**Pneumatic parallel two-finger gripper**

**Who needs it and why**
- Builders of handling robots and gantries who pick up machined parts with long fingers of their own.
- Long fingers cock a gripper's jaws, so much of the grip is lost. These users need a rated force at the fingertip.

**Performance**
- 20 mm travel for each jaw, both moving equally, at up to 400 mm/s.
- At 6 bar, 140 mm ahead of the housing, both jaws together: 605.8 N opening, 527.3 N closing.
- Payload 5.4 kg, held by friction.
- Each jaw withstands 530 N along the finger, a moment of 62.8 N m in the plane of the grip and 62.0 N m across it.
- Play across the travel: at most 0.6 mm, 140 mm ahead of the housing.

**Size and mass**
- At most 240 mm long, 175 mm wide and 95 mm high, jaws open or closed.
- At most 6 kg without fingers.

**Fits to**
- Machine: four M10 screws on a 77 x 55 mm rectangle.
- Fingers: two M8 screws per jaw, 25 mm apart.
- Air: G1/8 ports to ISO 228; filtered air, 3 to 7 bar, from the machine's own valve.
- The user can add standard cylinder switches for "open" and "closed".

**Environment and service**
- Indoors, -5 to 60 °C.
- The jaw guides can be regreased with the gripper on the machine.

**Volume and cost**
- 300 a year.
- Works cost at most EUR 600, with little money for tooling.

**Open**
- Choice of processes and suppliers.

**Design reasoning**

**What a 140 mm finger does to the grip**

A force 140 mm ahead of the housing tries to turn the jaw on its guide, and the guide answers with friction. I put the guide 19.5 mm behind the front face, the driving force another 19.5 mm back, and two bushes 32.6 mm apart in each jaw. With friction of 0.1, the finger gets (1 - 0.2 x 19.5/32.6) / (1 + 0.2 x 159.5/32.6) = 0.445 of the force that drives the jaw. If the drive loses 8 per cent, 0.41 of the piston force arrives.

Wider bush spacing would help, but it costs width on both sides. Each jaw already uses the housing's half width of 66 mm: its heel ends at 45.6 mm and travels 20.

**One piston, sized by force and height**

One piston keeps both jaws equal. A 50 mm bore at 6 bar gives 1,178 N, so 482 N at the fingers even without seal drag: too little. A 63 mm bore gives 1,870 N, less an assumed 110 N of drag, so 720 N opening. Closing loses the area of the 22 mm rod and leaves 1,532 N, or 627 N at the fingers. An 80 mm bore with the same 10.5 mm wall would stand 101 mm high, over the limit. The 63 mm cylinder is 84 mm square.

**Turning the push through a right angle**

The piston moves along the gripper and the jaws across it. A 45 degree wedge is compact, but at friction 0.1 it passes only (1 - 0.1)/(1 + 0.1) = 82 per cent. That leaves 641 N opening, 6 per cent above the target.

I choose racks and pinions. The rod's head has a rack on each side. Each rack turns a pinion, and a quarter turn round, the pinion drives a rack in the jaw's back. Piston and jaw travel are both 20 mm, and the side forces on the rod cancel.

The pinions have module 2, 22 teeth and a 48 mm tip diameter. They drop through 49 mm openings, which a 23-tooth pinion would not pass. At 7 bar each mesh carries 2,182/2 = 1,091 N. The rod's rack is only 17 mm wide at its tooth tips, so the pinion's root sees about 1,091/(17 x 2 x 0.33) = 97 MPa. Case-hardened 16MnCr5 endures about 300 MPa in reversed bending, so it takes that easily; the shock at the stops isn't in this sum.

Each pinion turns on two flanged dry bushes on a fixed C45 shaft. Closing is the harder case, because tooth and separating forces add up to about 1,850 N. The bushes see 1,850/(20 x 23) = 4 MPa.

**Guiding a cocked jaw**

The hardest load in the plane of the grip is the gripper's own force. At 7 bar, opening, with friction of 0.1 in the bushes, the finger carries 424 N and the rack 953 N: 0.424 x 159.5 + 0.953 x 19.5 = 86 N m, more than the 62.8 N m asked. One hardened 20 mm rod passes through both jaws. Between them it sees 86,000/785 = 110 MPa. If its 16 mm ends took the whole moment, they would see 214 MPa. The 0.4 mm radius at their shoulders raises that, so their fatigue strength must be worked out before release. The bushes carry 86,000/32.6 = 2,640 N, or 13 MPa.

The 62 N m across the travel needs something else. Two 12 mm rods would fit the jaw's depth about 16 mm apart, and each would carry 3,900 N. In a 132 mm span that bends them to over 500 MPa. So the walls of the jaw channel take this moment, through four bronze pads per jaw in two rows 24 mm apart. Each loaded pad carries 62,000/24 = 2,580 N on 185 mm², 14 MPa on average.

The pads also settle the play. A jaw running with its bare 0.27 mm of clearance would swing more than 2 mm at 140 mm. The pads are ground on the jaw to 0.02 mm of play in the anodised channel.

**Jaws that make way for the rod**

When the jaws are closed, their inner ends stand 2 mm from the centre, in the rod's path. After 13 mm of travel the rod's tip reaches the jaws' backs. By then they stand 15 mm from the centre, and the rod's head is 13.5 mm to each side. It passes between them and stops 4.5 mm short of the guide rod.

The jaws are C45, milled from flat bar, with induction-hardened teeth. They are symmetrical about their mid-plane, so one part serves both sides.

**Making 300 a year**

The cost aim, with little money for tooling, speaks against a die-cast housing. A die at, say, EUR 30,000 adds EUR 33 to each of 900 housings, and every bore and seat still has to be machined. The body is milled from a 6061-T6 block and hard anodised, which gives the pads a hard wall.

The cylinder is sawn from an extruded 6063-T6 profile that brings its switch slots with it, then drilled and bored. Piston, rods and shafts are turned; the steel ones are ground on shank or journal. Pinions are hobbed. Side plates are milled from flat bar. Pads, centre cover and name plate are laser cut. Bushes, packings, O-rings, magnet ring, wear band, check valves, dowels and screws are bought.

**Air and switches**

Both G1/8 ports are in the cylinder's right side. Each carries a pilot-operated check valve, whose own G1/8 inlet takes the machine's line. A T-piece in each inlet also feeds the other valve's pilot port; the T-pieces, their hose and M5 elbows for the pilot ports come in the box. The closing port is only 11 mm behind the flange, so the valves are 18 mm thick, with a swivelling inlet that needn't swing past the flange as they are screwed in. Reliefs at the piston's ends keep each passage at least partly open at the stops. The piston carries a magnet ring, and two T-slots in the left side take the user's switches. There is no wiring of our own.

**Assembly and tooth timing**

The rod seal and its bush go into the body first. The rack rod enters from the front, so its teeth never cross the seal. Piston and cylinder follow, then the jaws, the guide rod and the side plates.

The pinions go in next, from above. With the piston on its front stop and each jaw pushed against its side plate, the jaws stand 0.4 mm past their stroke. Chamfered teeth draw them back. A wrong tooth would be 6.3 mm out and cannot enter, so no gauge is needed. The shafts then close the pockets, each pulled down by an M10 screw. The check valves are screwed into the ports with thread sealant, and the centre cover and name plate finish the job.

**Check against the brief**

- **Travel:** met, 20 mm per jaw. The piston meets the end stops, without cushioning, so the teeth still have to brake the jaws and fingers there. That load isn't worked out yet, for the pinions or the rod's C45 rack; it decides whether the fingers' mass must be limited or cushioning added.
- **Finger force:** to be tested. I calculate 720 N opening and 627 N closing. At friction 0.13 they fall to about 602 and 524 N, just short. Each 0.1 bar that a check valve's spring holds back costs about 13 N more opening and 11 N closing. If tests call for longer guides, they must share the 15 mm of spare width with the valves' elbows.
- **Payload:** met by calculation at 6 bar. With friction of 0.2 at the part, 627 N holds 125 N against a weight of 53 N. At 3 bar it holds only 58 N, which leaves almost nothing for acceleration, so the full payload needs more pressure. The manual therefore demands a pressure switch in whichever of the machine's two lines does the gripping, set for the part and the robot's acceleration, that blocks the lift when the air is too low.
- **Jaw loads:** met by calculation. 62.8 N m puts 75 MPa on the jaw where an M8 hole weakens it; 62 N m puts 14 MPa on the pads; 530 N on each jaw puts about 28 MPa on the guide rod. Both steels yield above 300 MPa, the channel's 6061-T6 at about 240.
- **Play:** met when new, 0.2 mm as ground. The channel's tolerance and 60 °C can bring it to about 0.5 mm. Wear is to be tested.
- **Speed:** to be tested, with the check valves fitted. 400 mm/s means about 130 m/s of air in the 3.5 mm passages.
- **Size:** met, 215 x 160 x 84 mm of 240 x 175 x 95 with the check valves; the open jaws stay inside the width. The T-pieces and pilot hoses come on top and aren't in the model yet: the limits leave them 29 mm above the inlets and 15 mm beside the valves, and fittings that keep to this have still to be chosen.
- **Mass:** met, about 5.5 of 6 kg by the drawn volumes: body 1.6, cylinder 0.6, jaws 0.7, pinions and shafts 1.0, the two rods 0.7, piston and side plates 0.5, the rest 0.4.
- **Interfaces:** met for M10, M8 and G1/8. Switches fit the slots; their sensing is to be tested.
- **Temperature:** to be tested. The pads keep about 0.012 mm of play at -5 °C.
- **Regreasing:** met; the channel is open in front, beside the jaws.
- **Cost:** not costed. The milled body, the profile cylinder, the single jaw design and the gauge-free timing serve it, but only quotes for 300 a year can show whether EUR 600 is kept.

One weak spot I can't accept: with bare ports the grip would be lost with the air, and a 5.4 kg part could fall on someone. So there is a check valve at each port, since parts can also be held from inside. The air it traps could shut the jaws on a hand, so each valve has a hand vent. The manual has the machine's air shut off and both lines emptied, then both valves vented, with the part supported and hands clear, before anyone reaches between the jaws. How long the packings keep that air in is to be tested.

Another stays open: the channel lets dirt in as well as grease, and the pads have only 0.02 mm of play. The buyer has yet to say whether chips or dust call for wipers.

I accept some others. The pads are ground to suit one body, so a spare jaw needs fitting, and changing a guide bush means pressing the rod out. A round robot flange needs an adapter plate.

design.py (build123d, millimetres) builds the pieces and their assembly, and ends with product, the parts list, where each made piece names the folder of its shop programs. Its other words: bodies: what moves as one, the first standing still; joins: how the copies of a body hold; joints: a tree, each at 0 in the pose drawn; flexible: thin and springy; stops: copies that meet at the end of a range; couples: gears, screws, belts and cables; order: each copy with the way it comes from, and how far; show: about six seconds of the product at work; stands: false if it is held, hung or bolted down; mounted: what a wall, door or bench holds; part_of: the larger machine; carries: the load of its use; yearly: how many are made in a year; spec: the ratings, loads, sizes and flows of such a product; drives: what moves each axis; tools: tool points with their payload; tolerances: datums, sizes and fits that matter, by piece.

FILE: design.py
"""Double-acting pneumatic parallel gripper: 63 mm bore, 20 mm stroke, rack and pinion drive.

It lies on its mounting face with the jaws closed. y runs from the body's front face toward the cylinder.
"""

import math
from collections import namedtuple

from build123d import *


# A tapped hole: thread diameter, pitch, tap drill, depth of thread, depth of drill
Tapped = namedtuple("Tapped", "d pitch core depth drilled")
CLEARANCE_HOLE = {2.5: 2.9, 6: 6.6, 8: 9, 10: 11}  # ISO 273, medium
COUNTERBORE = {6: 11, 8: 14, 10: 18}
CAP_HEAD = {6: (10, 5), 8: (13, 6), 10: (16, 8)}  # ISO 4762: head diameter, key
EDGE = 0.5  # broken edges and hole mouths
FINE_EDGE = 0.3
LEAD_IN = 1
SEAL_LEAD_ANGLE = 20
FIT = 0.04  # running and locating play, taken off the shaft
CHROME_FIT = 0.05  # off a rod that is f7 once it carries 10 um of hard chrome
BUSH_PRESS = 0.05  # a bought bush is this much over its H7 seat
HARD_ANODISE = 0.03  # on the body; half of it grows outward

# Drive
BORE = 63
STROKE = 20  # of the piston, and of each jaw
BAR, MOST_BAR = 6, 7
SEAL_DRAG = 110  # newtons, of the piston's and the rod's seal together

# Gearing
MODULE, TEETH, PRESSURE_ANGLE = 2, 22, 20
BACKLASH = 0.08  # off each partner's tooth
PITCH = math.pi * MODULE
PITCH_R = MODULE * TEETH / 2
BASE_R = PITCH_R * math.cos(math.radians(PRESSURE_ANGLE))
DEDENDUM = 1.25 * MODULE
RACK_FILLET, PINION_FILLET = 0.6, 0.95

# Body
BODY_W, BODY_L, BODY_H, BODY_BEVEL = 132, 87, 70, 2.5
FLANGE_D, FLANGE_L, FLATS = 125, 18, 84
AXIS_Z = FLATS / 2
STEP = (FLATS - BODY_H) / 2
FLANGE_END = BODY_L + FLANGE_L
RIB_Y, RIB_W = 41, 14  # its flanks are held close, so that an adapter plate can key on it
MOUNT_X, MOUNT_Y = 38.5, BODY_L + FLANGE_L / 2
MOUNT_THREAD = Tapped(10, 1.5, 8.5, 16, 19)  # M10 mounting holes, 77 x 55
PINION_X, PINION_Y = 33.5, 61
CHANNEL_W = 28
CHANNEL_DEPTH = 46  # its floor lies behind the edges where the rack rod's way breaks into the pinions' pockets
RECESS_W = 43
SEAT_D = 51
SEAT_DEPTH, POCKET_D = 7.5, 49
PILOT_D, PILOT_DEPTH = 20, 6
SHAFT_SCREW_SINK = 10.5
SPIGOT_L = 7
SPIGOT_END = FLANGE_END + SPIGOT_L
RACK_BORE_D, RACK_BORE_DEPTH = 33, 93.5
ROD_HOLE_D = 22.6
ROD_SEAL_D, ROD_SEAL_Y, ROD_SEAL_W = 28, 95, 4.5  # seat of the U-packing 22 x 28 x 4
ROD_BUSH_D, ROD_BUSH_L = 32, 12
ROD_BUSH_Y = ROD_SEAL_Y + ROD_SEAL_W

# Cylinder
CYLINDER_L, CYLINDER_CORNER = 62, 10
TIE_X, TIE_Z, TIE_SCREW_L, TIE_SINK = 26, 32, 60, 13
TIE_THREAD = Tapped(8, 1.25, 6.8, 13, 15)
MOUTH_D, MOUTH_DEPTH, MOUTH_LEAD = 66.2, 2.7, 1.5  # seat of the O-ring 63 x 2
PORT = Tapped(9.728, 0.907, 8.8, 7, 8.5)  # G1/8 to ISO 228
PORT_AT, PASSAGE_D = (11, 52), 3.5  # closing and opening port, from the mouth
VALVE_D, VALVE_L, VALVE_STEM_L, VALVE_STEM_BORE = 18, 40, 6, 6  # check valve in each port; a thicker one would meet the flange
VALVE_ARM_D, VALVE_ARM_L, VALVE_ARM_Z, VALVE_ARM_BORE = 14, 24, 13, 5  # its swivelling inlet
VALVE_PILOT = Tapped(5, 0.8, 4.2, 5, 6)
SLOT_Z, SLOT_MOUTH, SLOT_W, SLOT_LIP, SLOT_DEPTH = 9, 5.2, 6.5, 1.4, 5.4  # T-slots for cylinder switches

# Piston
PISTON_D, PISTON_L, PISTON_BOSS_D = 62.4, 27, 52
FRONT_RELIEF, REAR_RELIEF = 4, 3
Groove = namedtuple("Groove", "start width root")
PACKING_GROOVE, MAGNET_GROOVE, BAND_GROOVE = Groove(6.5, 3.8, 53), Groove(12.5, 4.1, 55), Groove(18.3, 4.1, 59)
SOCKET_D, SOCKET_DEPTH, PISTON_SCREW_SINK = 18, 7.5, 11.5
PISTON_Y = SPIGOT_END + STROKE
BORE_DEPTH = SPIGOT_L + STROKE + PISTON_L
MAGNET_D, BAND_D, RING_W, RING_GAP = 61.5, 62.9, 4, 2

# The two sliding packings, drawn free
PACKING_W, PACKING_WAIST, PACKING_SQUEEZE = 3.4, 2.2, 0.6
CUP_L, CUP_BACK, CUP_LIP, CUP_FLARE = 4, 1.6, 0.9, 0.35

# Rack rod
ROD_D = 22
ROD_TIP_Y, RACK_HEAD_D, RACK_HEAD_L = 54, 32, 38.5
ROD_L = PISTON_Y + SOCKET_DEPTH - ROD_TIP_Y
ROD_PITCH_X = PINION_X - PITCH_R
ROD_GAPS = [PINION_Y - ROD_TIP_Y + (k - 0.5) * PITCH for k in range(6)]
ROD_NOSE_L, ROD_LEAD = 8, 2
NOSE_GROOVE = Groove(ROD_L - 5, 2.1, 15.7)
RELIEF_W, RELIEF_DEPTH, CORNER_R = 2.5, 0.5, 0.6  # run-out for the grinding wheel, and the radius at a shoulder
ROD_THREAD = Tapped(10, 1.5, 8.5, 15, 18)

# Pinions and their shafts
PINION_W, PINION_BORE, PINION_CHAMFER = 25, 23, 1.2
TOOTH_CHAMFER = 0.5  # leads the teeth into both racks
PINION_BUSH_L, COLLAR_D, COLLAR_T = 11.5, 30, 1.5  # flanged bush to ISO 3547
END_PLAY = 0.5
PINION_LIFT = COLLAR_T + END_PLAY / 2
HEAD_SLOT_W, HEAD_SLOT_DEPTH = 2.5, 2
HEAD_T, SHOULDER_D = 7, 30
SHAFT_L = BODY_H / 2 + CHANNEL_W / 2 + PILOT_DEPTH
JOURNAL_L = PILOT_DEPTH + PINION_W + 2 * COLLAR_T + END_PLAY
SHAFT_THREAD = Tapped(10, 1.5, 8.5, 18, 21)
M10_SCREW_L = 20

# Jaws
JAW_GAP, FINGER_T, FINGER_L = 47, 16, 48
JAW_W = CHANNEL_W - 0.3
JAW_OUTER = JAW_GAP / 2 + FINGER_T
JAW_INNER, JAW_BASE_Y, JAW_FILLET = 2, 3, 2
JAW_PITCH_Y = PINION_Y - PITCH_R
JAW_GAPS = [PINION_X - k * PITCH for k in range(-1, 6)]
FINGER_HOLES_Y = (-15, -40)
FINGER_THREAD = Tapped(8, 1.25, 6.8, FINGER_T, FINGER_T)  # M8 through, for the user's fingers

# Guide rod: it takes the grip's moment and the pull along the axis, on a bush at each end of a jaw
GUIDE_D, GUIDE_Y = 20, 19.5
GUIDE_L = BODY_W - 0.4  # between its shoulders; the left one seats on its plate
GUIDE_END_D, GUIDE_END_L, GUIDE_PRESS, GUIDE_CORNER_R = 16, 11, 0.04, 0.4  # each end is pressed into a side plate
JAW_BUSH_D, JAW_BUSH_L = 23, 10
HEEL_D, OVERTRAVEL = 27, 0.4  # the heel carries the outer bush, and stops this far short of the side plate
HEEL_END = BODY_W / 2 - STROKE - OVERTRAVEL

# Slide pads: two in each side of a jaw run on the channel's greased walls, and take all that rocks the finger across its travel
PAD_L, PAD_W, PAD_T, PAD_X, PAD_SPACING = 28, 7, 1.8, 23.5, 24
PAD_ROOM = 0.2  # in its pocket, for the adhesive
SLIDE_PLAY = 0.02  # both sides together; the pads are ground on their jaw, to suit the anodised channel
PAD_FLOOR = (CHANNEL_W - HARD_ANODISE - SLIDE_PLAY) / 2 - PAD_T

# Side plates
PLATE_H, PLATE_T, PLATE_CORNER = 63, 11.5, 1
PLATE_SCREWS_Y, PLATE_SCREW_Z, PLATE_SINK, PLATE_SCREW_L = (7.5, 79.5), 23, 6.5, 14
PLATE_THREAD = Tapped(6, 1, 5, 10.5, 12)
DOWEL_D, DOWEL_L, DOWEL_Y, DOWEL_DRILL = 6, 16, 20, 5.8
DOWEL_IN_BODY, DOWEL_IN_PLATE, REAM_RUN_OUT = 9, 7.5, 1

# Centre cover and name plate
COVER_W, COVER_T, COVER_R = 42.5, 2, 1
COVER_SCREW_X, COVER_SCREW_Z = 17.5, 31
COVER_SCREW_L, COVER_SINK_D = 6, 5.6  # ISO 10642 M2.5
COVER_THREAD = Tapped(2.5, 0.45, 2.05, 5, 6.5)
LABEL_W, LABEL_H, LABEL_T, LABEL_Y = 39, 16, 0.5, 15

CENTRED = Align.CENTER
FROM_FOOT = (CENTRED, CENTRED, Align.MIN)
SIDES = (-1, 1)
MOUNT_HOLES = [(s * MOUNT_X, y) for y in (RIB_Y, MOUNT_Y) for s in SIDES]
PINION_CENTRES = [(s * PINION_X, PINION_Y) for s in SIDES]
TIE_HOLES = [(s * TIE_X, t * TIE_Z) for t in SIDES for s in SIDES]
COVER_HOLES = [(s * COVER_SCREW_X, t * COVER_SCREW_Z) for t in SIDES for s in SIDES]
PLATE_HOLES = [(y, s * PLATE_SCREW_Z) for y in PLATE_SCREWS_Y for s in SIDES]
DOWEL_HOLES = [(DOWEL_Y, s * PLATE_SCREW_Z) for s in SIDES]
PADS_Y = [GUIDE_Y + s * PAD_SPACING / 2 for s in SIDES]
SEAL_SLOPE = math.tan(math.radians(SEAL_LEAD_ANGLE))


def mouth_d(thread):
    return thread.d + thread.pitch / 2


def tapped_hole(thread):
    """Cuts a blind tapped hole with a chamfered mouth at each current location."""
    CounterSinkHole(thread.d / 2, mouth_d(thread) / 2, thread.depth, 90)
    Hole(thread.core / 2, thread.drilled)


def dowel_hole(depth):
    """Cuts a blind reamed hole at each current location."""
    CounterSinkHole(DOWEL_D / 2, DOWEL_D / 2 + EDGE, depth, 90)
    Hole(DOWEL_DRILL / 2, depth + REAM_RUN_OUT)


def half_section(points):
    """The half section of a turned piece, from (diameter, z) points; a third number rounds that corner."""
    with BuildSketch(Plane.XZ) as section:
        Polygon(*[(d / 2, z) for d, z, *_ in points], align=None)
        for d, z, radius in [point for point in points if len(point) == 3]:
            fillet(section.vertices().sort_by_distance((d / 2, z, 0))[0], radius)
    return section.sketch


def groove_section(groove, outside_d):
    end = groove.start + groove.width
    return half_section([(groove.root, groove.start), (outside_d + 1, groove.start), (outside_d + 1, end), (groove.root, end)])


def rack_gaps(plane, centres):
    """Tooth gaps of a rack whose pitch line is the plane's x axis and whose teeth point along its y axis."""
    slope, half = math.tan(math.radians(PRESSURE_ANGLE)), (PITCH / 2 + BACKLASH) / 2
    root, top = half - DEDENDUM * slope, half + DEDENDUM * slope
    with BuildSketch(plane) as gaps:
        with Locations(*[(c, 0) for c in centres]):
            Polygon((-root, -DEDENDUM), (root, -DEDENDUM), (top, DEDENDUM), (-top, DEDENDUM), align=None)
        fillet(gaps.vertices().group_by(Axis.Y)[0], RACK_FILLET)
    return gaps.sketch


def flank_point(r, wider=0):
    """A point on the involute flank of the pinion's gap that lies on +x; under the base circle the flank is radial."""
    angle, roll = math.radians(PRESSURE_ANGLE), math.acos(min(BASE_R / r, 1))
    half = (PITCH / 2 + BACKLASH) / (2 * PITCH_R) + (math.tan(roll) - roll) - (math.tan(angle) - angle) + wider / min(r, BASE_R)
    return r * math.cos(half), r * math.sin(half)


def pinion_gap(z, wider):
    """One tooth gap at height z, made so much wider all round."""
    upper = [flank_point(BASE_R + (PITCH_R + DEDENDUM - BASE_R) * (k / 6) ** 2, wider) for k in range(7)]
    lower = [(x, -y) for x, y in upper]
    foot_x, foot_y = flank_point(PITCH_R - DEDENDUM - wider, wider)
    with BuildSketch(Plane.XY.offset(z)) as gap:
        with BuildLine():
            Spline(*upper)
            Spline(*lower)
            Line(upper[-1], lower[-1])
            Polyline(upper[0], (foot_x, foot_y), (foot_x, -foot_y), lower[0])
        make_face()
        fillet(gap.vertices().group_by(Axis.X)[0], PINION_FILLET + wider)
    return gap.sketch


def make_body():
    """Gear case with rib, flange and spigot; the origin is on the cylinder's axis, in the front face."""
    label_face, rear_face = Plane.XY.offset(BODY_H / 2), Plane((0, 0, -BODY_H / 2), (-1, 0, 0), (0, 0, -1))
    upper_flat, mounting_face = label_face.offset(STEP), rear_face.offset(STEP)
    flange_face = Plane((0, FLANGE_END, 0), (1, 0, 0), (0, 1, 0))
    with BuildPart() as body:
        with BuildSketch(Plane.XZ) as case:
            Rectangle(BODY_W, BODY_H)
            chamfer(case.vertices(), BODY_BEVEL)
        extrude(amount=-BODY_L)
        chamfer(body.edges().filter_by(Axis.X).group_by(Axis.Y)[0], EDGE)

        # Mounting rib: the case's bevels run on over its ends
        foot = BODY_W / 2 - BODY_BEVEL
        with BuildSketch(Plane.XZ.offset(-RIB_Y)):
            Polygon((-foot, -BODY_H / 2), (STEP - foot, -FLATS / 2), (foot - STEP, -FLATS / 2), (foot, -BODY_H / 2), align=None)
        extrude(amount=RIB_W / 2, both=True)

        # Round flange with two flats, and the spigot that centres the cylinder
        with BuildSketch(flange_face):
            Circle(FLANGE_D / 2)
            Rectangle(FLANGE_D + 1, FLATS, mode=Mode.INTERSECT)
        extrude(amount=-FLANGE_L)
        chamfer(body.edges().group_by(Axis.Y)[-1], FINE_EDGE)
        steps = body.edges().filter_by(Axis.X).filter_by_position(Axis.Y, 0, BODY_L).group_by(Axis.Z)
        chamfer(steps[0] + steps[-1], FINE_EDGE)
        with BuildSketch(flange_face):
            Circle((BORE - FIT) / 2)
        extrude(amount=SPIGOT_L)
        chamfer(body.edges().group_by(Axis.Y)[-1], EDGE)

        # Jaw channel, and the recess of the centre cover
        with BuildSketch(Plane.XZ):
            Rectangle(BODY_W, CHANNEL_W)
        extrude(amount=-CHANNEL_DEPTH, mode=Mode.SUBTRACT)
        lips = body.edges().filter_by(Axis.X).group_by(Axis.Y)[0].filter_by_position(Axis.Z, -CHANNEL_W / 2 - EDGE, CHANNEL_W / 2 + EDGE)
        chamfer(lips, EDGE)
        with BuildSketch(Plane.XZ):
            Rectangle(RECESS_W, BODY_H)
        extrude(amount=-COVER_T, mode=Mode.SUBTRACT)
        with Locations(Plane.XZ.offset(-COVER_T)), Locations(*COVER_HOLES):
            tapped_hole(COVER_THREAD)

        # Way of the rack rod, seats of its seal and bush
        with Locations(Plane.XZ):
            Hole(RACK_BORE_D / 2, RACK_BORE_DEPTH)
        with Locations(flange_face.offset(SPIGOT_L)):
            Hole(ROD_HOLE_D / 2, SPIGOT_END - BODY_L)
            CounterSinkHole(ROD_BUSH_D / 2, ROD_BUSH_D / 2 + EDGE, SPIGOT_END - ROD_BUSH_Y, 90)
        with Locations(flange_face.offset(ROD_BUSH_Y - FLANGE_END)):
            CounterSinkHole(ROD_SEAL_D / 2, ROD_SEAL_D / 2 + FINE_EDGE, ROD_SEAL_W, 90)
        with Locations(flange_face), Locations(*TIE_HOLES):
            tapped_hole(TIE_THREAD)

        # Pinion pockets, shaft seats and the shaft screws' counterbores
        floor = (BODY_H + CHANNEL_W) / 2
        with Locations(label_face), Locations(*PINION_CENTRES):
            Hole(SEAT_D / 2, SEAT_DEPTH)
            Hole(PILOT_D / 2, floor + PILOT_DEPTH)
        with Locations(label_face.offset(-SEAT_DEPTH)), Locations(*PINION_CENTRES):
            CounterSinkHole(POCKET_D / 2, POCKET_D / 2 + EDGE, floor - SEAT_DEPTH, 90)
        with Locations(rear_face), Locations(*PINION_CENTRES):
            CounterSinkHole(COUNTERBORE[10] / 2, COUNTERBORE[10] / 2 + LEAD_IN, SHAFT_SCREW_SINK, 90)
            Hole(CLEARANCE_HOLE[10] / 2, BODY_H / 2)

        # Mounting holes
        with Locations(mounting_face), Locations(*MOUNT_HOLES):
            tapped_hole(MOUNT_THREAD)
        with Locations(upper_flat), Locations(*MOUNT_HOLES[2:]):
            tapped_hole(MOUNT_THREAD)

        # Screws and dowels of the side plates
        for side in SIDES:
            with Locations(Plane((side * BODY_W / 2, 0, 0), (0, 1, 0), (side, 0, 0))):
                with Locations(*PLATE_HOLES):
                    tapped_hole(PLATE_THREAD)
                with Locations(*DOWEL_HOLES):
                    dowel_hole(DOWEL_IN_BODY)
    return body.part


def cylinder_section():
    """The extruded section, counter-clockwise: its eight corners, and the two T-slots in its left side.
    The die's small corner radii are left out"""
    half, flat = FLATS / 2, FLATS / 2 - CYLINDER_CORNER
    upper_half = [(0, SLOT_MOUTH / 2), (SLOT_LIP, SLOT_MOUTH / 2), (SLOT_LIP, SLOT_W / 2), (SLOT_DEPTH, SLOT_W / 2)]
    slot = upper_half + [(depth, -y) for depth, y in reversed(upper_half)]
    corners = [(-half, -flat), (-flat, -half), (flat, -half), (half, -flat), (half, flat), (flat, half), (-flat, half), (-half, flat)]
    return corners, [[(depth - half, centre + y) for depth, y in slot] for centre in (SLOT_Z, -SLOT_Z)]


def make_cylinder():
    """Blind cylinder along z, its mouth at z = 0."""
    corners, slots = cylinder_section()
    with BuildPart() as cylinder:
        with BuildSketch():
            Polygon(*corners, align=None)
        extrude(amount=CYLINDER_L)
        chamfer(cylinder.edges().group_by(Axis.Z)[-1], EDGE)
        with BuildSketch():
            for slot in slots:
                Polygon(*slot, align=None)
        extrude(amount=CYLINDER_L, mode=Mode.SUBTRACT)
        bore = [(0, 0), (MOUTH_D + 2 * EDGE, 0), (MOUTH_D, EDGE), (MOUTH_D, MOUTH_DEPTH), (BORE + 2 * MOUTH_LEAD * SEAL_SLOPE, MOUTH_DEPTH),
                (BORE, MOUTH_DEPTH + MOUTH_LEAD), (BORE, BORE_DEPTH), (0, BORE_DEPTH)]
        revolve(half_section(bore), Axis.Z, mode=Mode.SUBTRACT)
        with Locations(Plane.XY.offset(CYLINDER_L)), Locations(*TIE_HOLES):
            CounterBoreHole(CLEARANCE_HOLE[8] / 2, COUNTERBORE[8] / 2, TIE_SINK)
            CounterSinkHole(COUNTERBORE[8] / 2, COUNTERBORE[8] / 2 + EDGE, TIE_SINK, 90)
        with Locations(Plane.YZ.offset(FLATS / 2)), Locations(*[(0, z) for z in PORT_AT]):
            tapped_hole(PORT)
            Hole(PASSAGE_D / 2, FLATS / 4)
    return cylinder.part


def make_side_plate():
    """z = 0 is the face on the body, x runs back from the front edge. Its holes are symmetrical, so it fits either side."""
    inner_face, outer_face = Plane((0, 0, 0), (1, 0, 0), (0, 0, -1)), Plane.XY.offset(PLATE_T)
    with BuildPart() as plate:
        with BuildSketch() as outline:
            Rectangle(BODY_L, PLATE_H, align=(Align.MIN, CENTRED))
            chamfer(outline.vertices(), PLATE_CORNER)
        extrude(amount=PLATE_T)
        chamfer(plate.edges().group_by(Axis.Z)[-1], EDGE)
        with Locations(outer_face), Locations(*PLATE_HOLES):
            CounterBoreHole(CLEARANCE_HOLE[6] / 2, COUNTERBORE[6] / 2, PLATE_SINK)
        with Locations(inner_face, outer_face), Locations((GUIDE_Y, 0)):
            CounterSinkHole(GUIDE_END_D / 2, GUIDE_END_D / 2 + EDGE, PLATE_T, 90)
        with Locations(inner_face), Locations(*DOWEL_HOLES):
            dowel_hole(DOWEL_IN_PLATE)
    return plate.part


def make_jaw():
    """The right jaw where it stands when closed; the left one is the same piece turned over."""
    back, face = JAW_PITCH_Y + MODULE, JAW_GAP / 2
    with BuildPart() as jaw:
        with BuildSketch() as outline:
            Polygon((face, -FINGER_L), (JAW_OUTER, -FINGER_L), (JAW_OUTER, back), (JAW_INNER, back), (JAW_INNER, JAW_BASE_Y), (face, JAW_BASE_Y), align=None)
            fillet(outline.vertices().sort_by_distance((face, JAW_BASE_Y, 0))[0], JAW_FILLET)
        extrude(amount=JAW_W / 2, both=True)
        chamfer(jaw.edges().group_by(Axis.Y)[0], EDGE)
        extrude(rack_gaps(Plane((0, JAW_PITCH_Y, 0)), JAW_GAPS), amount=JAW_W, both=True, mode=Mode.SUBTRACT)

        # Heel, bushes' seat and the pads' pockets
        with BuildSketch(Plane.YZ.offset(JAW_OUTER)), Locations((GUIDE_Y, 0)):
            Circle(HEEL_D / 2)
        extrude(amount=HEEL_END - JAW_OUTER)
        chamfer(jaw.edges().group_by(Axis.X)[-1], FINE_EDGE)
        for x, way in ((JAW_INNER, -1), (HEEL_END, 1)):
            with Locations(Plane((x, GUIDE_Y, 0), (0, 1, 0), (way, 0, 0))):
                CounterSinkHole(JAW_BUSH_D / 2, JAW_BUSH_D / 2 + EDGE, HEEL_END, 90)
        for side in SIDES:
            with BuildSketch(Plane.XY.offset(side * PAD_FLOOR)), Locations(*[(PAD_X, y) for y in PADS_Y]):
                SlotOverall(PAD_L + PAD_ROOM, PAD_W + PAD_ROOM)
            extrude(amount=side * PAD_T, mode=Mode.SUBTRACT)

        for x, way in ((face, -1), (JAW_OUTER, 1)):
            with Locations(Plane((x, 0, 0), (0, 1, 0), (way, 0, 0))), Locations(*[(y, 0) for y in FINGER_HOLES_Y]):
                tapped_hole(FINGER_THREAD)
    return jaw.part


def make_rack_rod():
    """Piston rod along z from its tip, with a rack on each side of its head."""
    shank, nose, neck, shoulder = ROD_D - CHROME_FIT, SOCKET_D - FIT, ROD_D - 2 * RELIEF_DEPTH, ROD_L - ROD_NOSE_L
    with BuildPart() as rod:
        revolve(half_section([
            (0, 0), (RACK_HEAD_D - 2 * EDGE, 0), (RACK_HEAD_D, EDGE), (RACK_HEAD_D, RACK_HEAD_L), (neck, RACK_HEAD_L, CORNER_R),
            (neck, RACK_HEAD_L + RELIEF_W - RELIEF_DEPTH), (shank, RACK_HEAD_L + RELIEF_W),
            (shank, shoulder - ROD_LEAD), (shank - 2 * ROD_LEAD * SEAL_SLOPE, shoulder), (nose, shoulder),
            (nose, ROD_L - EDGE), (nose - 2 * EDGE, ROD_L), (0, ROD_L)]), Axis.Z)
        revolve(groove_section(NOSE_GROOVE, nose), Axis.Z, mode=Mode.SUBTRACT)
        with Locations((0, 0, ROD_L)):
            tapped_hole(ROD_THREAD)
        for side in SIDES:
            with BuildSketch(), Locations((side * (ROD_PITCH_X + MODULE + RACK_HEAD_D / 2), 0)):
                Rectangle(RACK_HEAD_D, RACK_HEAD_D)
            extrude(amount=RACK_HEAD_L, mode=Mode.SUBTRACT)
            pitch_plane = Plane((side * ROD_PITCH_X, 0, 0), (0, 0, 1), (0, side, 0))
            extrude(rack_gaps(pitch_plane, ROD_GAPS), amount=RACK_HEAD_D, both=True, mode=Mode.SUBTRACT)
    return rod.part


def make_piston():
    """Along z from the rod side. Its two bosses are the end stops, and leave a ring open to each port."""
    front, rear = FRONT_RELIEF, PISTON_L - REAR_RELIEF
    with BuildPart() as piston:
        revolve(half_section([
            (0, 0), (PISTON_BOSS_D - 2 * EDGE, 0), (PISTON_BOSS_D, EDGE), (PISTON_BOSS_D, front), (PISTON_D - 2 * EDGE, front), (PISTON_D, front + EDGE),
            (PISTON_D, rear - EDGE), (PISTON_D - 2 * EDGE, rear), (PISTON_BOSS_D, rear), (PISTON_BOSS_D, PISTON_L - EDGE),
            (PISTON_BOSS_D - 2 * EDGE, PISTON_L), (0, PISTON_L)]), Axis.Z)
        for groove in (PACKING_GROOVE, MAGNET_GROOVE, BAND_GROOVE):
            revolve(groove_section(groove, PISTON_D), Axis.Z, mode=Mode.SUBTRACT)
        socket = [(0, 0), (SOCKET_D + 2 * MOUTH_LEAD * SEAL_SLOPE, 0), (SOCKET_D, MOUTH_LEAD), (SOCKET_D, SOCKET_DEPTH), (0, SOCKET_DEPTH)]
        revolve(half_section(socket), Axis.Z, mode=Mode.SUBTRACT)
        with Locations((0, 0, PISTON_L)):
            CounterBoreHole(CLEARANCE_HOLE[10] / 2, COUNTERBORE[10] / 2, PISTON_SCREW_SINK)
    return piston.part


def make_pinion():
    """Idler between the rack rod and a jaw."""
    tip = 2 * (PITCH_R + MODULE)
    with BuildPart() as pinion:
        Cylinder(tip / 2, PINION_W, align=FROM_FOOT)
        Hole(PINION_BORE / 2)
        chamfer(pinion.edges().filter_by(GeomType.CIRCLE), PINION_CHAMFER)
        sections = [(0, TOOTH_CHAMFER), (TOOTH_CHAMFER, 0), (PINION_W - TOOTH_CHAMFER, 0), (PINION_W, TOOTH_CHAMFER)]
        gap = loft([pinion_gap(z, wider) for z, wider in sections], ruled=True, mode=Mode.PRIVATE)
        with PolarLocations(0, TEETH):
            add(gap, mode=Mode.SUBTRACT)
    return pinion.part


def make_pinion_shaft():
    """Fixed shaft along z from its tip; the slotted head closes the pinion's pocket."""
    journal, neck, head, under_head = PILOT_D - FIT, PILOT_D - 2 * RELIEF_DEPTH, SEAT_D - 2 * FIT, SHAFT_L - HEAD_T
    with BuildPart() as shaft:
        revolve(half_section([
            (0, 0), (journal - 2 * LEAD_IN, 0), (journal, LEAD_IN), (journal, JOURNAL_L - RELIEF_W), (neck, JOURNAL_L - RELIEF_W + RELIEF_DEPTH),
            (neck, JOURNAL_L, CORNER_R), (SHOULDER_D, JOURNAL_L), (SHOULDER_D, under_head, CORNER_R), (head - 2 * LEAD_IN, under_head), (head, under_head + LEAD_IN),
            (head, SHAFT_L - FINE_EDGE), (head - 2 * FINE_EDGE, SHAFT_L), (0, SHAFT_L)]), Axis.Z)
        with BuildSketch(Plane.XY.offset(SHAFT_L)):
            Rectangle(SEAT_D, HEAD_SLOT_W)
        extrude(amount=-HEAD_SLOT_DEPTH, mode=Mode.SUBTRACT)
        with Locations(Plane((0, 0, 0), (1, 0, 0), (0, 0, -1))):
            tapped_hole(SHAFT_THREAD)
    return shaft.part


def make_guide_rod():
    """Along z from its seated shoulder. Hardened and ground, and hard chromed between the shoulders."""
    shank, end = GUIDE_D - CHROME_FIT, GUIDE_END_D + GUIDE_PRESS
    taper = 2 * LEAD_IN * SEAL_SLOPE
    near = [(0, -GUIDE_END_L), (end - taper, -GUIDE_END_L), (end, LEAD_IN - GUIDE_END_L), (end, 0, GUIDE_CORNER_R), (shank - taper, 0), (shank, LEAD_IN)]
    far = [(d, GUIDE_L - z, *radius) for d, z, *radius in reversed(near)]
    with BuildPart() as rod:
        revolve(half_section(near + far), Axis.Z)
    return rod.part


def make_slide_pad():
    """z = 0 is its back, which is bonded to the floor of a jaw's pocket."""
    with BuildPart() as pad:
        with BuildSketch():
            SlotOverall(PAD_L, PAD_W)
        extrude(amount=PAD_T)
    return pad.part


def make_centre_cover():
    with BuildPart() as cover:
        with BuildSketch():
            RectangleRounded(COVER_W, BODY_H, COVER_R)
        extrude(amount=COVER_T)
        with Locations(Plane.XY.offset(COVER_T)), Locations(*COVER_HOLES):
            CounterSinkHole(CLEARANCE_HOLE[COVER_THREAD.d] / 2, COVER_SINK_D / 2, counter_sink_angle=90)
    return cover.part


def make_name_plate():
    with BuildPart() as plate:
        with BuildSketch():
            SlotOverall(LABEL_W, LABEL_H)
        extrude(amount=LABEL_T)
    return plate.part


# Bought parts


def make_ring(bore, outside, length, gap=0):
    """A bush or ring standing on z = 0, split if it has a gap."""
    with BuildPart() as ring:
        with BuildSketch():
            Circle(outside / 2)
            Circle(bore / 2, mode=Mode.SUBTRACT)
            if gap:
                Rectangle(outside, gap, align=(Align.MIN, CENTRED), mode=Mode.SUBTRACT)
        extrude(amount=length)
    return ring.part


def make_pinion_bush():
    """Its flange lies under z = 0."""
    outside, end = PINION_BORE + BUSH_PRESS, PINION_BUSH_L - COLLAR_T
    with BuildPart() as bush:
        revolve(half_section([(PILOT_D, -COLLAR_T), (COLLAR_D, -COLLAR_T), (COLLAR_D, 0), (outside, 0), (outside, end), (PILOT_D, end)]), Axis.Z)
    return bush.part


def make_piston_packing():
    """Double-acting, with a round lip, a round foot and a soft waist; its middle plane is z = 0."""
    height = (BORE - PACKING_GROOVE.root) / 2 + PACKING_SQUEEZE
    with BuildPart() as packing:
        with BuildSketch(Plane.XZ), Locations(((PACKING_GROOVE.root + height) / 2, 0)):
            SlotOverall(height, PACKING_W)
            with Locations(*[(0, s * (PACKING_WAIST + PACKING_W / 2) / 2) for s in SIDES]):
                Circle(PACKING_W / 4, mode=Mode.SUBTRACT)
        revolve(axis=Axis.Z)
    return packing.part


def make_rod_packing():
    """A U-packing with its back on z = 0; its lips face the air."""
    inner, outer, mean = ROD_D - 2 * CUP_FLARE, ROD_SEAL_D + 2 * CUP_FLARE, (ROD_D + ROD_SEAL_D) / 2
    with BuildPart() as packing:
        revolve(half_section([
            (ROD_D, 0), (ROD_SEAL_D, 0), (ROD_SEAL_D, CUP_BACK), (outer, CUP_L), (outer - 2 * CUP_LIP, CUP_L),
            (mean, CUP_BACK, CUP_LIP / 3), (inner + 2 * CUP_LIP, CUP_L), (inner, CUP_L), (ROD_D, CUP_BACK)]), Axis.Z)
    return packing.part


def make_o_ring(bore, cord):
    with BuildPart() as ring:
        Torus((bore + cord) / 2, cord / 2)
    return ring.part


def key_socket(top, key, depth):
    with BuildSketch(Plane.XY.offset(top - depth)) as socket:
        RegularPolygon(key / 2, 6, major_radius=False)
    return socket.sketch


def make_cap_screw(d, length):
    head, key = CAP_HEAD[d]
    with BuildPart() as screw:
        revolve(half_section([(0, -length), (d - 1.2, -length), (d, 0.6 - length), (d, 0), (head, 0), (head, 0.9 * d), (head - 0.2 * d, d), (0, d)]), Axis.Z)
        extrude(key_socket(d, key, 0.55 * d), amount=d, mode=Mode.SUBTRACT)
    return screw.part


def make_cover_screw():
    d, length = COVER_THREAD.d, COVER_SCREW_L
    with BuildPart() as screw:
        revolve(half_section([(0, -length), (d - 0.6, -length), (d, 0.3 - length), (d, (d - COVER_SINK_D) / 2), (COVER_SINK_D, 0), (0, 0)]), Axis.Z)
        extrude(key_socket(0, 1.5, 1.1), amount=d, mode=Mode.SUBTRACT)
    return screw.part


def make_dowel():
    with BuildPart() as dowel:
        Cylinder(DOWEL_D / 2, DOWEL_L, align=FROM_FOOT)
        chamfer(dowel.edges().filter_by(GeomType.CIRCLE), 0.6)
    return dowel.part


def make_check_valve():
    """Screwed into a port along z, its shoulder on z = 0. The inlet points along y, the pilot port is at the far end.
    Its inner parts and the vent's button are left out"""
    inlet = Plane((0, VALVE_ARM_L, VALVE_ARM_Z), (1, 0, 0), (0, 1, 0))
    with BuildPart() as valve:
        revolve(half_section([(0, -VALVE_STEM_L), (PORT.d, -VALVE_STEM_L), (PORT.d, 0), (VALVE_D, 0), (VALVE_D, VALVE_L), (0, VALVE_L)]), Axis.Z)
        with BuildSketch(inlet):
            Circle(VALVE_ARM_D / 2)
        extrude(amount=-VALVE_ARM_L)
        with Locations(Plane((0, 0, -VALVE_STEM_L), (1, 0, 0), (0, 0, -1))):
            Hole(VALVE_STEM_BORE / 2, VALVE_STEM_L + VALVE_ARM_Z + VALVE_STEM_BORE / 2)
        with Locations(inlet):
            tapped_hole(PORT)
            Hole(VALVE_ARM_BORE / 2, VALVE_ARM_L)
        with Locations((0, 0, VALVE_L)):
            tapped_hole(VALVE_PILOT)
    return valve.part


def on_axis(y, x=0, z=0):
    """A place on or beside the cylinder's axis, with its z pointing to the rear."""
    return Location((x, y, AXIS_Z + z), (-90, 0, 0))


def across(side, x, y, z=0):
    """A place on the left (-1) or right (1), with its z pointing outward."""
    return Plane((side * x, y, AXIS_Z + z), (0, 1, 0), (side, 0, 0)).location


def on_pinion(side, z, turned=(0, 0, 0)):
    """A place on a pinion's axis, z above the pocket's floor."""
    return Location((side * PINION_X, PINION_Y, AXIS_Z - CHANNEL_W / 2 + z), turned)


def on_jaw(side, y, up):
    """The floor of a pad's pocket, in the upper (1) or lower (-1) side of a jaw."""
    return Plane((side * PAD_X, y, AXIS_Z + up * PAD_FLOOR), (1, 0, 0), (0, 0, up)).location


def middle(groove):
    return groove.start + groove.width / 2

JAW_BUSHES_X = (JAW_INNER + EDGE, HEEL_END - EDGE - JAW_BUSH_L)
PINION_FACES = [(PINION_LIFT, (0, 0, 0)), (PINION_LIFT + PINION_W, (180, 0, 0))]
CYLINDER_END = FLANGE_END + CYLINDER_L

if __name__ == "__main__":
    jaw, pinion, shaft, side_plate = make_jaw(), make_pinion(), make_pinion_shaft(), make_side_plate()
    pad, dowel, pinion_bush = make_slide_pad(), make_dowel(), make_pinion_bush()
    m10_screw, tie_screw = make_cap_screw(10, M10_SCREW_L), make_cap_screw(8, TIE_SCREW_L)
    plate_screw, cover_screw = make_cap_screw(6, PLATE_SCREW_L), make_cover_screw()
    jaw_bush = make_ring(GUIDE_D, JAW_BUSH_D + BUSH_PRESS, JAW_BUSH_L)
    check_valve = make_check_valve()
    assembly = Compound(children=[
        Location((0, 0, AXIS_Z)) * make_body(),  # Body-1
        on_axis(FLANGE_END) * make_cylinder(),  # Cylinder-1
        *[on_axis(CYLINDER_END - TIE_SINK, x, z) * tie_screw for x, z in TIE_HOLES],  # Cylinder screw
        *[across(1, FLATS / 2, FLANGE_END + at) * check_valve for at in PORT_AT],  # Check valve
        on_axis(FLANGE_END + MOUTH_DEPTH / 2) * make_o_ring(BORE, 2),  # Cylinder seal-1
        on_axis(ROD_SEAL_Y) * make_rod_packing(),  # Rod seal-1
        on_axis(ROD_BUSH_Y) * make_ring(ROD_D, ROD_BUSH_D + BUSH_PRESS, ROD_BUSH_L),  # Rod bush-1
        on_axis(ROD_TIP_Y) * make_rack_rod(),  # Rack rod-1
        on_axis(ROD_TIP_Y + middle(NOSE_GROOVE)) * make_o_ring(15, 1.5),  # Piston gasket-1
        on_axis(PISTON_Y) * make_piston(),  # Piston-1
        on_axis(PISTON_Y + middle(PACKING_GROOVE)) * make_piston_packing(),  # Piston seal-1
        on_axis(PISTON_Y + middle(MAGNET_GROOVE) - RING_W / 2) * make_ring(MAGNET_GROOVE.root, MAGNET_D, RING_W, RING_GAP),  # Magnet ring-1
        on_axis(PISTON_Y + middle(BAND_GROOVE) - RING_W / 2) * make_ring(BAND_GROOVE.root, BAND_D, RING_W, RING_GAP),  # Wear band-1
        on_axis(PISTON_Y + PISTON_L - PISTON_SCREW_SINK) * m10_screw,  # Piston screw with thread lock-1
        *[on_pinion(s, PINION_LIFT) * pinion for s in SIDES],  # Pinion
        *[on_pinion(s, z, turned) * pinion_bush for s in SIDES for z, turned in PINION_FACES],  # Pinion bush
        *[on_pinion(s, -PILOT_DEPTH) * shaft for s in SIDES],  # Pinion shaft
        *[Location((x, y, STEP + SHAFT_SCREW_SINK), (180, 0, 0)) * m10_screw for x, y in PINION_CENTRES],  # Shaft screw with thread lock
        Location((0, 0, AXIS_Z), (0, 180, 0)) * jaw,  # Jaw-1
        Location((0, 0, AXIS_Z)) * jaw,  # Jaw-2
        *[across(s, x, GUIDE_Y) * jaw_bush for s in SIDES for x in JAW_BUSHES_X],  # Guide bush
        *[on_jaw(s, y, up) * pad for s in SIDES for up in SIDES for y in PADS_Y],  # Slide pad
        across(1, -BODY_W / 2, GUIDE_Y) * make_guide_rod(),  # Guide rod-1
        *[across(s, BODY_W / 2, 0) * side_plate for s in SIDES],  # Side plate
        *[across(s, BODY_W / 2 - DOWEL_IN_BODY, y, z) * dowel for s in SIDES for y, z in DOWEL_HOLES],  # Dowel
        *[across(s, BODY_W / 2 + PLATE_T - PLATE_SINK, y, z) * plate_screw for s in SIDES for y, z in PLATE_HOLES],  # Plate screw
        Location((0, COVER_T, AXIS_Z), (90, 0, 0)) * make_centre_cover(),  # Centre cover-1
        *[Location((x, 0, AXIS_Z + z), (90, 0, 0)) * cover_screw for x, z in COVER_HOLES],  # Cover screw
        Location((0, LABEL_Y, AXIS_Z + BODY_H / 2)) * make_name_plate(),  # Name plate-1
    ])


def copies(name, first, last):
    return [f"{name}-{k}" for k in range(first, last + 1)]


def put(names, way, travel):
    return {"put": names, "from": way, "travel": travel}


def seat(at, d, position, size="H7"):
    return {"at": at, "d": d, "size": size, "position": position}


def band(at, d, size, **more):
    return {"at": at, "d": d, "size": size, **more}


def flat(at, place, **more):
    return {"at": at, "place": place, **more}


def thrust(bar, rod_d=0):
    """What the rack rod gives, in newtons, with the air on the piston's rear side or round the rod."""
    return round(bar / 10 * math.pi * (BORE**2 - rod_d**2) / 4 - SEAL_DRAG)


LEFT, RIGHT, FRONT, REAR, ABOVE, BELOW = [-1, 0, 0], [1, 0, 0], [0, -1, 0], [0, 1, 0], [0, 0, 1], [0, 0, -1]
MM_PER_DEGREE = math.radians(PITCH_R)
SWING = STROKE / MM_PER_DEGREE
GENERAL = "ISO 2768-mK"
TIP_LEVER = FINGER_L + GUIDE_Y - GUIDE_D / 2
PORT_POINTS = [[FLATS / 2 + VALVE_ARM_Z, FLANGE_END + at, AXIS_Z + VALVE_ARM_L - 2] for at in PORT_AT]  # in the check valves' inlets

product = {
    "name": "Pneumatic parallel two-finger gripper, 63 mm bore",
    "yearly": 300,
    "pieces": {
        "Body": {"folder": "body", "material": "aluminium 6061-T6", "finish": "#585a51 anodised aluminium"},
        "Cylinder": {"folder": "cylinder", "material": "aluminium 6063-T6", "finish": "#cfd1d2 anodised aluminium"},
        "Side plate": {"folder": "side_plate", "material": "aluminium 6061-T6", "finish": "#1b1c22 anodised aluminium"},
        "Jaw": {"folder": "jaw", "material": "steel C45", "finish": "nickel"},
        "Rack rod": {"folder": "rack_rod", "material": "steel C45", "finish": "chrome"},  # the teeth are masked and stay bare
        "Piston": {"folder": "piston", "material": "aluminium 6061-T6", "finish": "aluminium"},
        "Pinion": {"folder": "pinion", "material": "case-hardening steel 16MnCr5", "finish": "blackened steel"},
        "Pinion shaft": {"folder": "pinion_shaft", "material": "steel C45", "finish": "nickel"},
        "Guide rod": {"folder": "guide_rod", "material": "hardened shaft steel", "finish": "chrome"},
        "Slide pad": {"folder": "slide_pad", "material": "phosphor bronze", "finish": "bronze"},
        "Centre cover": {"folder": "centre_cover", "material": "stainless steel 304", "finish": "stainless steel"},
        "Name plate": {"folder": "name_plate", "material": "aluminium 5052-H32", "finish": "#1b1c22 anodised aluminium"},
        "Cylinder screw": {"bought": "ISO4762 M8x60"},
        "Piston screw with thread lock": {"bought": "ISO4762 M10x20"},
        "Shaft screw with thread lock": {"bought": "ISO4762 M10x20", "finish": "nickel"},
        "Plate screw": {"bought": "ISO4762 M6x14"},
        "Cover screw": {"bought": "ISO10642 M2.5x6", "finish": "stainless steel"},
        "Dowel": {"bought": "ISO2338 6x16"},  # m6 in H7 holes, a transition fit; the plate shuts it in
        "Cylinder seal": {"bought": "ORING 63x2", "material": "rubber NBR"},
        "Rod seal": {"bought": "pneumatic U-packing rod seal 22 x 28 x 4", "material": "rubber NBR", "finish": "black rubber", "grams": 1},
        "Piston seal": {"bought": "double-acting pneumatic piston seal 63 x 53 x 3.4", "material": "rubber NBR", "finish": "black rubber", "grams": 3},
        "Piston gasket": {"bought": "ORING 15x1.5", "material": "rubber NBR"},
        "Rod bush": {"bought": "oil-free sintered bronze bush 22 x 32 x 12", "material": "sintered bronze", "finish": "bronze", "grams": 34},
        "Pinion bush": {"bought": "bronze-backed PTFE-lined flanged dry bush 20 x 23 x 11.5, ISO 3547", "material": "bronze", "finish": "bronze", "grams": 13},
        "Guide bush": {"bought": "bronze-backed PTFE-lined dry bush 20 x 23 x 10, ISO 3547", "material": "bronze", "finish": "bronze", "grams": 8},
        "Magnet ring": {"bought": "split rubber-bonded ferrite magnet ring for 63 mm pistons", "material": "rubber NBR", "finish": "#4a3a30 plastic", "grams": 9},
        "Wear band": {"bought": "split piston guide ring for a 63 mm bore, 4 wide", "material": "PTFE", "finish": "white plastic", "grams": 3, "flexible": True},
        "Check valve": {"bought": "pilot-operated pneumatic check valve G1/8 with swivelling G1/8 inlet, M5 pilot port and hand vent", "material": "brass", "finish": "nickel", "grams": 50},
    },
    "bodies": {
        "frame": ["Body-1"],
        "piston": ["Piston-1", "Rack rod-1", "Piston gasket-1", "Piston seal-1", "Magnet ring-1", "Wear band-1", "Piston screw with thread lock-1"],
        "left pinion": ["Pinion-1", *copies("Pinion bush", 1, 2)],
        "right pinion": ["Pinion-2", *copies("Pinion bush", 3, 4)],
        "left jaw": ["Jaw-1", *copies("Guide bush", 1, 2), *copies("Slide pad", 1, 4)],
        "right jaw": ["Jaw-2", *copies("Guide bush", 3, 4), *copies("Slide pad", 5, 8)],
    },
    "joins": [
        ["Rod bush-1", "Body-1", "press"],
        ["Name plate-1", "Body-1", "glue"],
        *[[valve, "Cylinder-1", "glue"] for valve in copies("Check valve", 1, 2)],  # screwed in with thread sealant
        *[["Guide rod-1", plate, "press"] for plate in copies("Side plate", 1, 2)],
        *[[bush, f"Pinion-{k}", "press"] for k in (1, 2) for bush in copies("Pinion bush", 2 * k - 1, 2 * k)],
        *[[bush, f"Jaw-{k}", "press"] for k in (1, 2) for bush in copies("Guide bush", 2 * k - 1, 2 * k)],
        *[[pad, f"Jaw-{k}", "glue"] for k in (1, 2) for pad in copies("Slide pad", 4 * k - 3, 4 * k)],
    ],
    "joints": [
        {"name": "piston", "type": "slide", "on": "frame", "moves": "piston", "at": [0, PISTON_Y, AXIS_Z], "axis": FRONT, "range": [0, STROKE]},
        {"name": "left pinion", "type": "hinge", "on": "frame", "moves": "left pinion", "at": [-PINION_X, PINION_Y, AXIS_Z], "axis": BELOW, "range": [0, SWING]},
        {"name": "right pinion", "type": "hinge", "on": "frame", "moves": "right pinion", "at": [PINION_X, PINION_Y, AXIS_Z], "axis": ABOVE, "range": [0, SWING]},
        {"name": "left jaw", "type": "slide", "on": "frame", "moves": "left jaw", "at": [-JAW_GAP / 2, GUIDE_Y, AXIS_Z], "axis": LEFT, "range": [0, STROKE]},
        {"name": "right jaw", "type": "slide", "on": "frame", "moves": "right jaw", "at": [JAW_GAP / 2, GUIDE_Y, AXIS_Z], "axis": RIGHT, "range": [0, STROKE]},
    ],
    "stops": [
        {"joint": "piston", "at": 0, "between": ["Piston-1", "Cylinder-1"]},
        {"joint": "piston", "at": STROKE, "between": ["Piston-1", "Body-1"]},
    ],
    "couples": [
        {"follows": "left pinion", "drive": "piston", "ratio": 1 / MM_PER_DEGREE, "between": ["Pinion-1", "Rack rod-1"]},
        {"follows": "right pinion", "drive": "piston", "ratio": 1 / MM_PER_DEGREE, "between": ["Pinion-2", "Rack rod-1"]},
        {"follows": "left jaw", "drive": "left pinion", "ratio": MM_PER_DEGREE, "between": ["Jaw-1", "Pinion-1"]},
        {"follows": "right jaw", "drive": "right pinion", "ratio": MM_PER_DEGREE, "between": ["Jaw-2", "Pinion-2"]},
    ],
    # Rated: the closing pull at 6 bar; peak: the opening push at 7 bar; the speed is about what the air passages let through
    "drives": [{"joint": "piston", "by": ["Cylinder-1", "Piston-1"], "rated": thrust(BAR, ROD_D), "peak": thrust(MOST_BAR), "speed": 400}],
    "tools": [{"on": "Jaw-2", "at": [JAW_GAP / 2, sum(FINGER_HOLES_Y) / 2, AXIS_Z], "payload_kg": 5.4}],
    # Air: 3 to 7 bar from the machine's 5/2 valve; the rear port opens the jaws, the front port closes them.
    # Each line also feeds the pilot port of the other line's check valve, through a T-piece and hose from the box.
    # There are no electrics: the valve, the stop circuit and any switches in the cylinder's T-slots are the user's.
    # Every screw is set with medium thread lock: M10 to 25 N m, M8 to 18, M6 to 8, M2.5 to 0.5.
    # The bore, the packings, both rods, the teeth and the channel's walls take lithium grease; the open channel lets it be renewed.
    "order": [
        {"put": ["Body-1"]},
        put(["Rod seal-1"], REAR, 25),
        put(["Rod bush-1"], REAR, 20),
        put(["Rack rod-1"], FRONT, 150),
        put(["Piston gasket-1", "Cylinder seal-1"], REAR, 45),
        {"group": "piston", "steps": [{"put": ["Piston-1"]}, put(["Wear band-1"], REAR, 15), put(["Magnet ring-1"], FRONT, 20), put(["Piston seal-1"], FRONT, 15)]},
        put(["@piston"], REAR, 20),
        put(["Piston screw with thread lock-1"], REAR, 40),  # the rod is held by its flats through the pinions' pockets, which sets its racks upright
        put(["Cylinder-1"], REAR, 65),
        put(copies("Cylinder screw", 1, 4), REAR, 80),
        # The pads are bonded with epoxy, then ground on the jaw, which lies on a mandrel in its bushes
        {"group": "left jaw", "steps": [{"put": ["Jaw-1"]}, put(["Guide bush-1"], RIGHT, 15), put(["Guide bush-2"], LEFT, 15),
                                        put(copies("Slide pad", 1, 2), BELOW, 5), put(copies("Slide pad", 3, 4), ABOVE, 5)]},
        {"group": "right jaw", "steps": [{"put": ["Jaw-2"]}, put(["Guide bush-3"], LEFT, 15), put(["Guide bush-4"], RIGHT, 15),
                                         put(copies("Slide pad", 5, 6), BELOW, 5), put(copies("Slide pad", 7, 8), ABOVE, 5)]},
        put(["@left jaw"], FRONT, 50),
        put(["@right jaw"], FRONT, 50),
        put(copies("Dowel", 1, 2), LEFT, 15),
        put(copies("Dowel", 3, 4), RIGHT, 15),
        {"group": "guide", "steps": [{"put": ["Side plate-1"]}, put(["Guide rod-1"], RIGHT, 15)]},
        put(["@guide"], LEFT, 150),
        put(copies("Plate screw", 1, 4), LEFT, 25),
        put(["Side plate-2"], RIGHT, 15),  # pressed on with about 5 kN, while the rod's other end is backed up
        put(copies("Plate screw", 5, 8), RIGHT, 25),
        {"group": "left pinion", "steps": [{"put": ["Pinion-1"]}, put(["Pinion bush-1"], BELOW, 15), put(["Pinion bush-2"], ABOVE, 15)]},
        {"group": "right pinion", "steps": [{"put": ["Pinion-2"]}, put(["Pinion bush-3"], BELOW, 15), put(["Pinion bush-4"], ABOVE, 15)]},
        # Timing needs no gauge: with the piston on its front stop and each heel pushed against its side plate, only the right teeth can meet.
        # A pinion is held in its bore and turned to the jaw's teeth; its chamfered teeth draw the jaw back by the overtravel.
        put(["@left pinion"], ABOVE, 60),
        put(["@right pinion"], ABOVE, 60),
        put(copies("Pinion shaft", 1, 2), ABOVE, 65),
        put(copies("Shaft screw with thread lock", 1, 2), BELOW, 40),  # each shaft is held by its slot
        put(copies("Check valve", 1, 2), RIGHT, 20),  # the inlet is held upright while the stem is turned
        put(["Centre cover-1"], FRONT, 55),
        put(copies("Cover screw", 1, 4), FRONT, 60),
        put(["Name plate-1"], ABOVE, 10),
    ],
    "show": [
        {"move": {"piston": STROKE}, "seconds": 1.2},
        {"move": {"piston": 0}, "seconds": 1.2},
        {"move": {"piston": STROKE}, "seconds": 0.6},
        {"move": {"piston": 0}, "seconds": 0.6},
        {"move": {"piston": STROKE}, "seconds": 1.2},
        {"move": {"piston": 0}, "seconds": 1.2},
    ],
    # Sizes hold before coating. At the limits the pinion's end play is 0.38 to 0.62, the spigot's play 0.04 to 0.12, the guide rod's press 0.016 to 0.046.
    # The channel's lower wall is the body's first datum, so the guide rod lies midway between the walls within the play of its bushes and pads.
    "tolerances": {
        "Body": {"general": GENERAL, "datums": [[PINION_X, GUIDE_Y, -CHANNEL_W / 2], [PINION_X, 0, PLATE_SCREW_Z], [ROD_BUSH_D / 2, FLANGE_END, 0]], "features": [
            flat([PINION_X, GUIDE_Y, CHANNEL_W / 2], 0.015, ra=0.8),
            flat([0, RIB_Y, -FLATS / 2], 0.05),
            *[flat([0, RIB_Y + s * RIB_W / 2, (STEP - FLATS) / 2], 0.02) for s in SIDES],
            *[flat([s * BODY_W / 2, PINION_Y, 0], 0.05) for s in SIDES],
            flat([PISTON_BOSS_D / 2, SPIGOT_END, 0], 0.05),
            seat([0, FLANGE_END + SPIGOT_L / 2, 0], BORE - FIT, 0.04, "h7"),
            seat([0, FLANGE_END, 0], ROD_BUSH_D, 0.04),
            band([0, ROD_SEAL_Y + ROD_SEAL_W / 2, 0], ROD_SEAL_D, "H9", ra=1.6),
            *[seat([x, y, -(CHANNEL_W + PILOT_DEPTH) / 2], PILOT_D, 0.03) for x, y in PINION_CENTRES],
            *[flat([x + PILOT_D / 2 - 2, y, -CHANNEL_W / 2 - PILOT_DEPTH], 0.05) for x, y in PINION_CENTRES],
            *[seat([x, y, (BODY_H - SEAT_DEPTH) / 2], SEAT_D, 0.03, "H8") for x, y in PINION_CENTRES],
            *[seat([s * (BODY_W - DOWEL_IN_BODY) / 2, y, z], DOWEL_D, 0.02) for s in SIDES for y, z in DOWEL_HOLES]]},
        "Side plate": {"general": GENERAL, "datums": [[BODY_L / 2, 0, 0], *[[y + DOWEL_D / 2, z, DOWEL_IN_PLATE / 2] for y, z in DOWEL_HOLES]], "features": [
            *[seat([y, z, DOWEL_IN_PLATE / 2], DOWEL_D, 0.02) for y, z in DOWEL_HOLES],
            seat([GUIDE_Y, 0, PLATE_T / 2], GUIDE_END_D, 0.02)]},
        "Guide rod": {"general": GENERAL, "datums": [[(GUIDE_D - CHROME_FIT) / 2, 0, GUIDE_L / 2], [GUIDE_END_D / 2 + 1, 0, 0]], "features": [
            band([0, 0, GUIDE_L / 2], GUIDE_D - CHROME_FIT, "js6", ra=0.2),
            *[seat([0, 0, z], GUIDE_END_D + GUIDE_PRESS, 0.01, "js6") for z in (-GUIDE_END_L / 2, GUIDE_L + GUIDE_END_L / 2)],
            flat([GUIDE_END_D / 2 + 1, 0, GUIDE_L], 0.1)]},
        "Jaw": {"general": GENERAL, "datums": [[PAD_X, GUIDE_Y, -JAW_W / 2], [PAD_X, GUIDE_Y + JAW_BUSH_D / 2, 0], [JAW_OUTER, -FINGER_L / 2, 0]], "features": [
            flat([PAD_X, GUIDE_Y, JAW_W / 2], 0.02),
            seat([PAD_X, GUIDE_Y, 0], JAW_BUSH_D, 0.02),
            flat([HEEL_END, GUIDE_Y + (HEEL_D + JAW_BUSH_D) / 4, 0], 0.05),
            *[flat([PAD_X, y, s * PAD_FLOOR], 0.02) for s in SIDES for y in PADS_Y]]},
        "Slide pad": {"general": GENERAL, "datums": [[0, 0, 0]], "features": [flat([0, 0, PAD_T], 0.003, ra=0.4)]},
        "Pinion": {"general": GENERAL, "datums": [[COLLAR_D / 2, 0, 0], [PINION_BORE / 2, 0, PINION_W / 2]], "features": [
            band([0, 0, PINION_W / 2], PINION_BORE, "H7"),
            flat([COLLAR_D / 2, 0, PINION_W], 0.02)]},
        "Pinion shaft": {"general": GENERAL, "datums": [[PILOT_D / 2 - 2, 0, 0], [(PILOT_D - FIT) / 2, 0, JOURNAL_L / 2]], "features": [
            band([0, 0, JOURNAL_L / 2], PILOT_D - FIT, [0, 0.02], ra=0.4),
            flat([SHOULDER_D / 2 - 2, 0, JOURNAL_L], 0.05),
            seat([0, 0, SHAFT_L - HEAD_T / 2], SEAT_D - 2 * FIT, 0.03, "js7")]},
        "Rack rod": {"general": GENERAL, "datums": [[(ROD_D - CHROME_FIT) / 2, 0, (RACK_HEAD_L + ROD_L) / 2], [SOCKET_D / 2 - 2, 0, ROD_L]], "features": [
            band([0, 0, (RACK_HEAD_L + ROD_L) / 2], ROD_D - CHROME_FIT, "js6", ra=0.2),
            seat([0, 0, ROD_L - 2], SOCKET_D - FIT, 0.02, "js7"),
            band([0, 0, middle(NOSE_GROOVE)], NOSE_GROOVE.root, "h9")]},
        "Piston": {"general": GENERAL, "datums": [[SOCKET_D / 2 - 2, 0, SOCKET_DEPTH], [SOCKET_D / 2, 0, SOCKET_DEPTH / 2]], "features": [
            band([0, 0, SOCKET_DEPTH / 2], SOCKET_D, "H8"),
            flat([PISTON_BOSS_D / 2 - 2, 0, 0], 0.05),
            seat([0, 0, middle(PACKING_GROOVE)], PACKING_GROOVE.root, 0.05, "h9"),
            seat([0, 0, middle(BAND_GROOVE)], BAND_GROOVE.root, 0.03, "h8")]},
        "Cylinder": {"general": GENERAL, "datums": [[0, (FLATS + MOUTH_D) / 4, 0], [BORE / 2, 0, BORE_DEPTH / 2]], "features": [
            band([0, 0, BORE_DEPTH / 2], BORE, "H8", ra=0.4),
            seat([0, 0, MOUTH_DEPTH / 2], MOUTH_D, 0.03, "H9"),
            flat([PISTON_BOSS_D / 2 - 2, 0, BORE_DEPTH], 0.1)]},
    },
    "stands": False,
    "mounted": ["Body-1"],
    "part_of": "handling robot",
    "carries": [{"on": ["Jaw-1", "Jaw-2"], "newtons": 530, "way": FRONT}],
    "spec": {
        "grams": 5500,
        "celsius": [-5, 60],
        "work": [{"drive": "piston", "by": "fluid", "out": "right jaw", "travel": STROKE, "newtons": 605.8, "rated": thrust(BAR)}],
        "loads": [
            {"in": "Cylinder-1", "bar": MOST_BAR},
            {"on": "Jaw-2", "newtons": 530, "way": FRONT, "at": [JAW_OUTER, FINGER_HOLES_Y[0], AXIS_Z]},
            {"on": "Jaw-1", "newtons": round(62.8e3 / TIP_LEVER), "way": LEFT, "at": [-JAW_GAP / 2, -FINGER_L, AXIS_Z]},
            {"on": "Jaw-2", "newtons": round(62e3 / TIP_LEVER), "way": BELOW, "at": [JAW_OUTER - FINGER_T / 2, -FINGER_L, AXIS_Z]},
        ],
        "mates": [["Check valve-1", "G1/8"], ["Check valve-2", "G1/8"], ["Body-1", "M10"], ["Jaw-1", "M8"], ["Jaw-2", "M8"]],
        "flows": [
            {"of": "air", "bar": MOST_BAR, "in": PORT_POINTS[0], "out": [BORE / 2 - 3, SPIGOT_END + 2, AXIS_Z], "bore": 3},
            {"of": "air", "bar": MOST_BAR, "in": PORT_POINTS[1], "out": [BORE / 2 - 3, PISTON_Y + PISTON_L - 1.5, AXIS_Z], "bore": 3},
        ],
    },
}
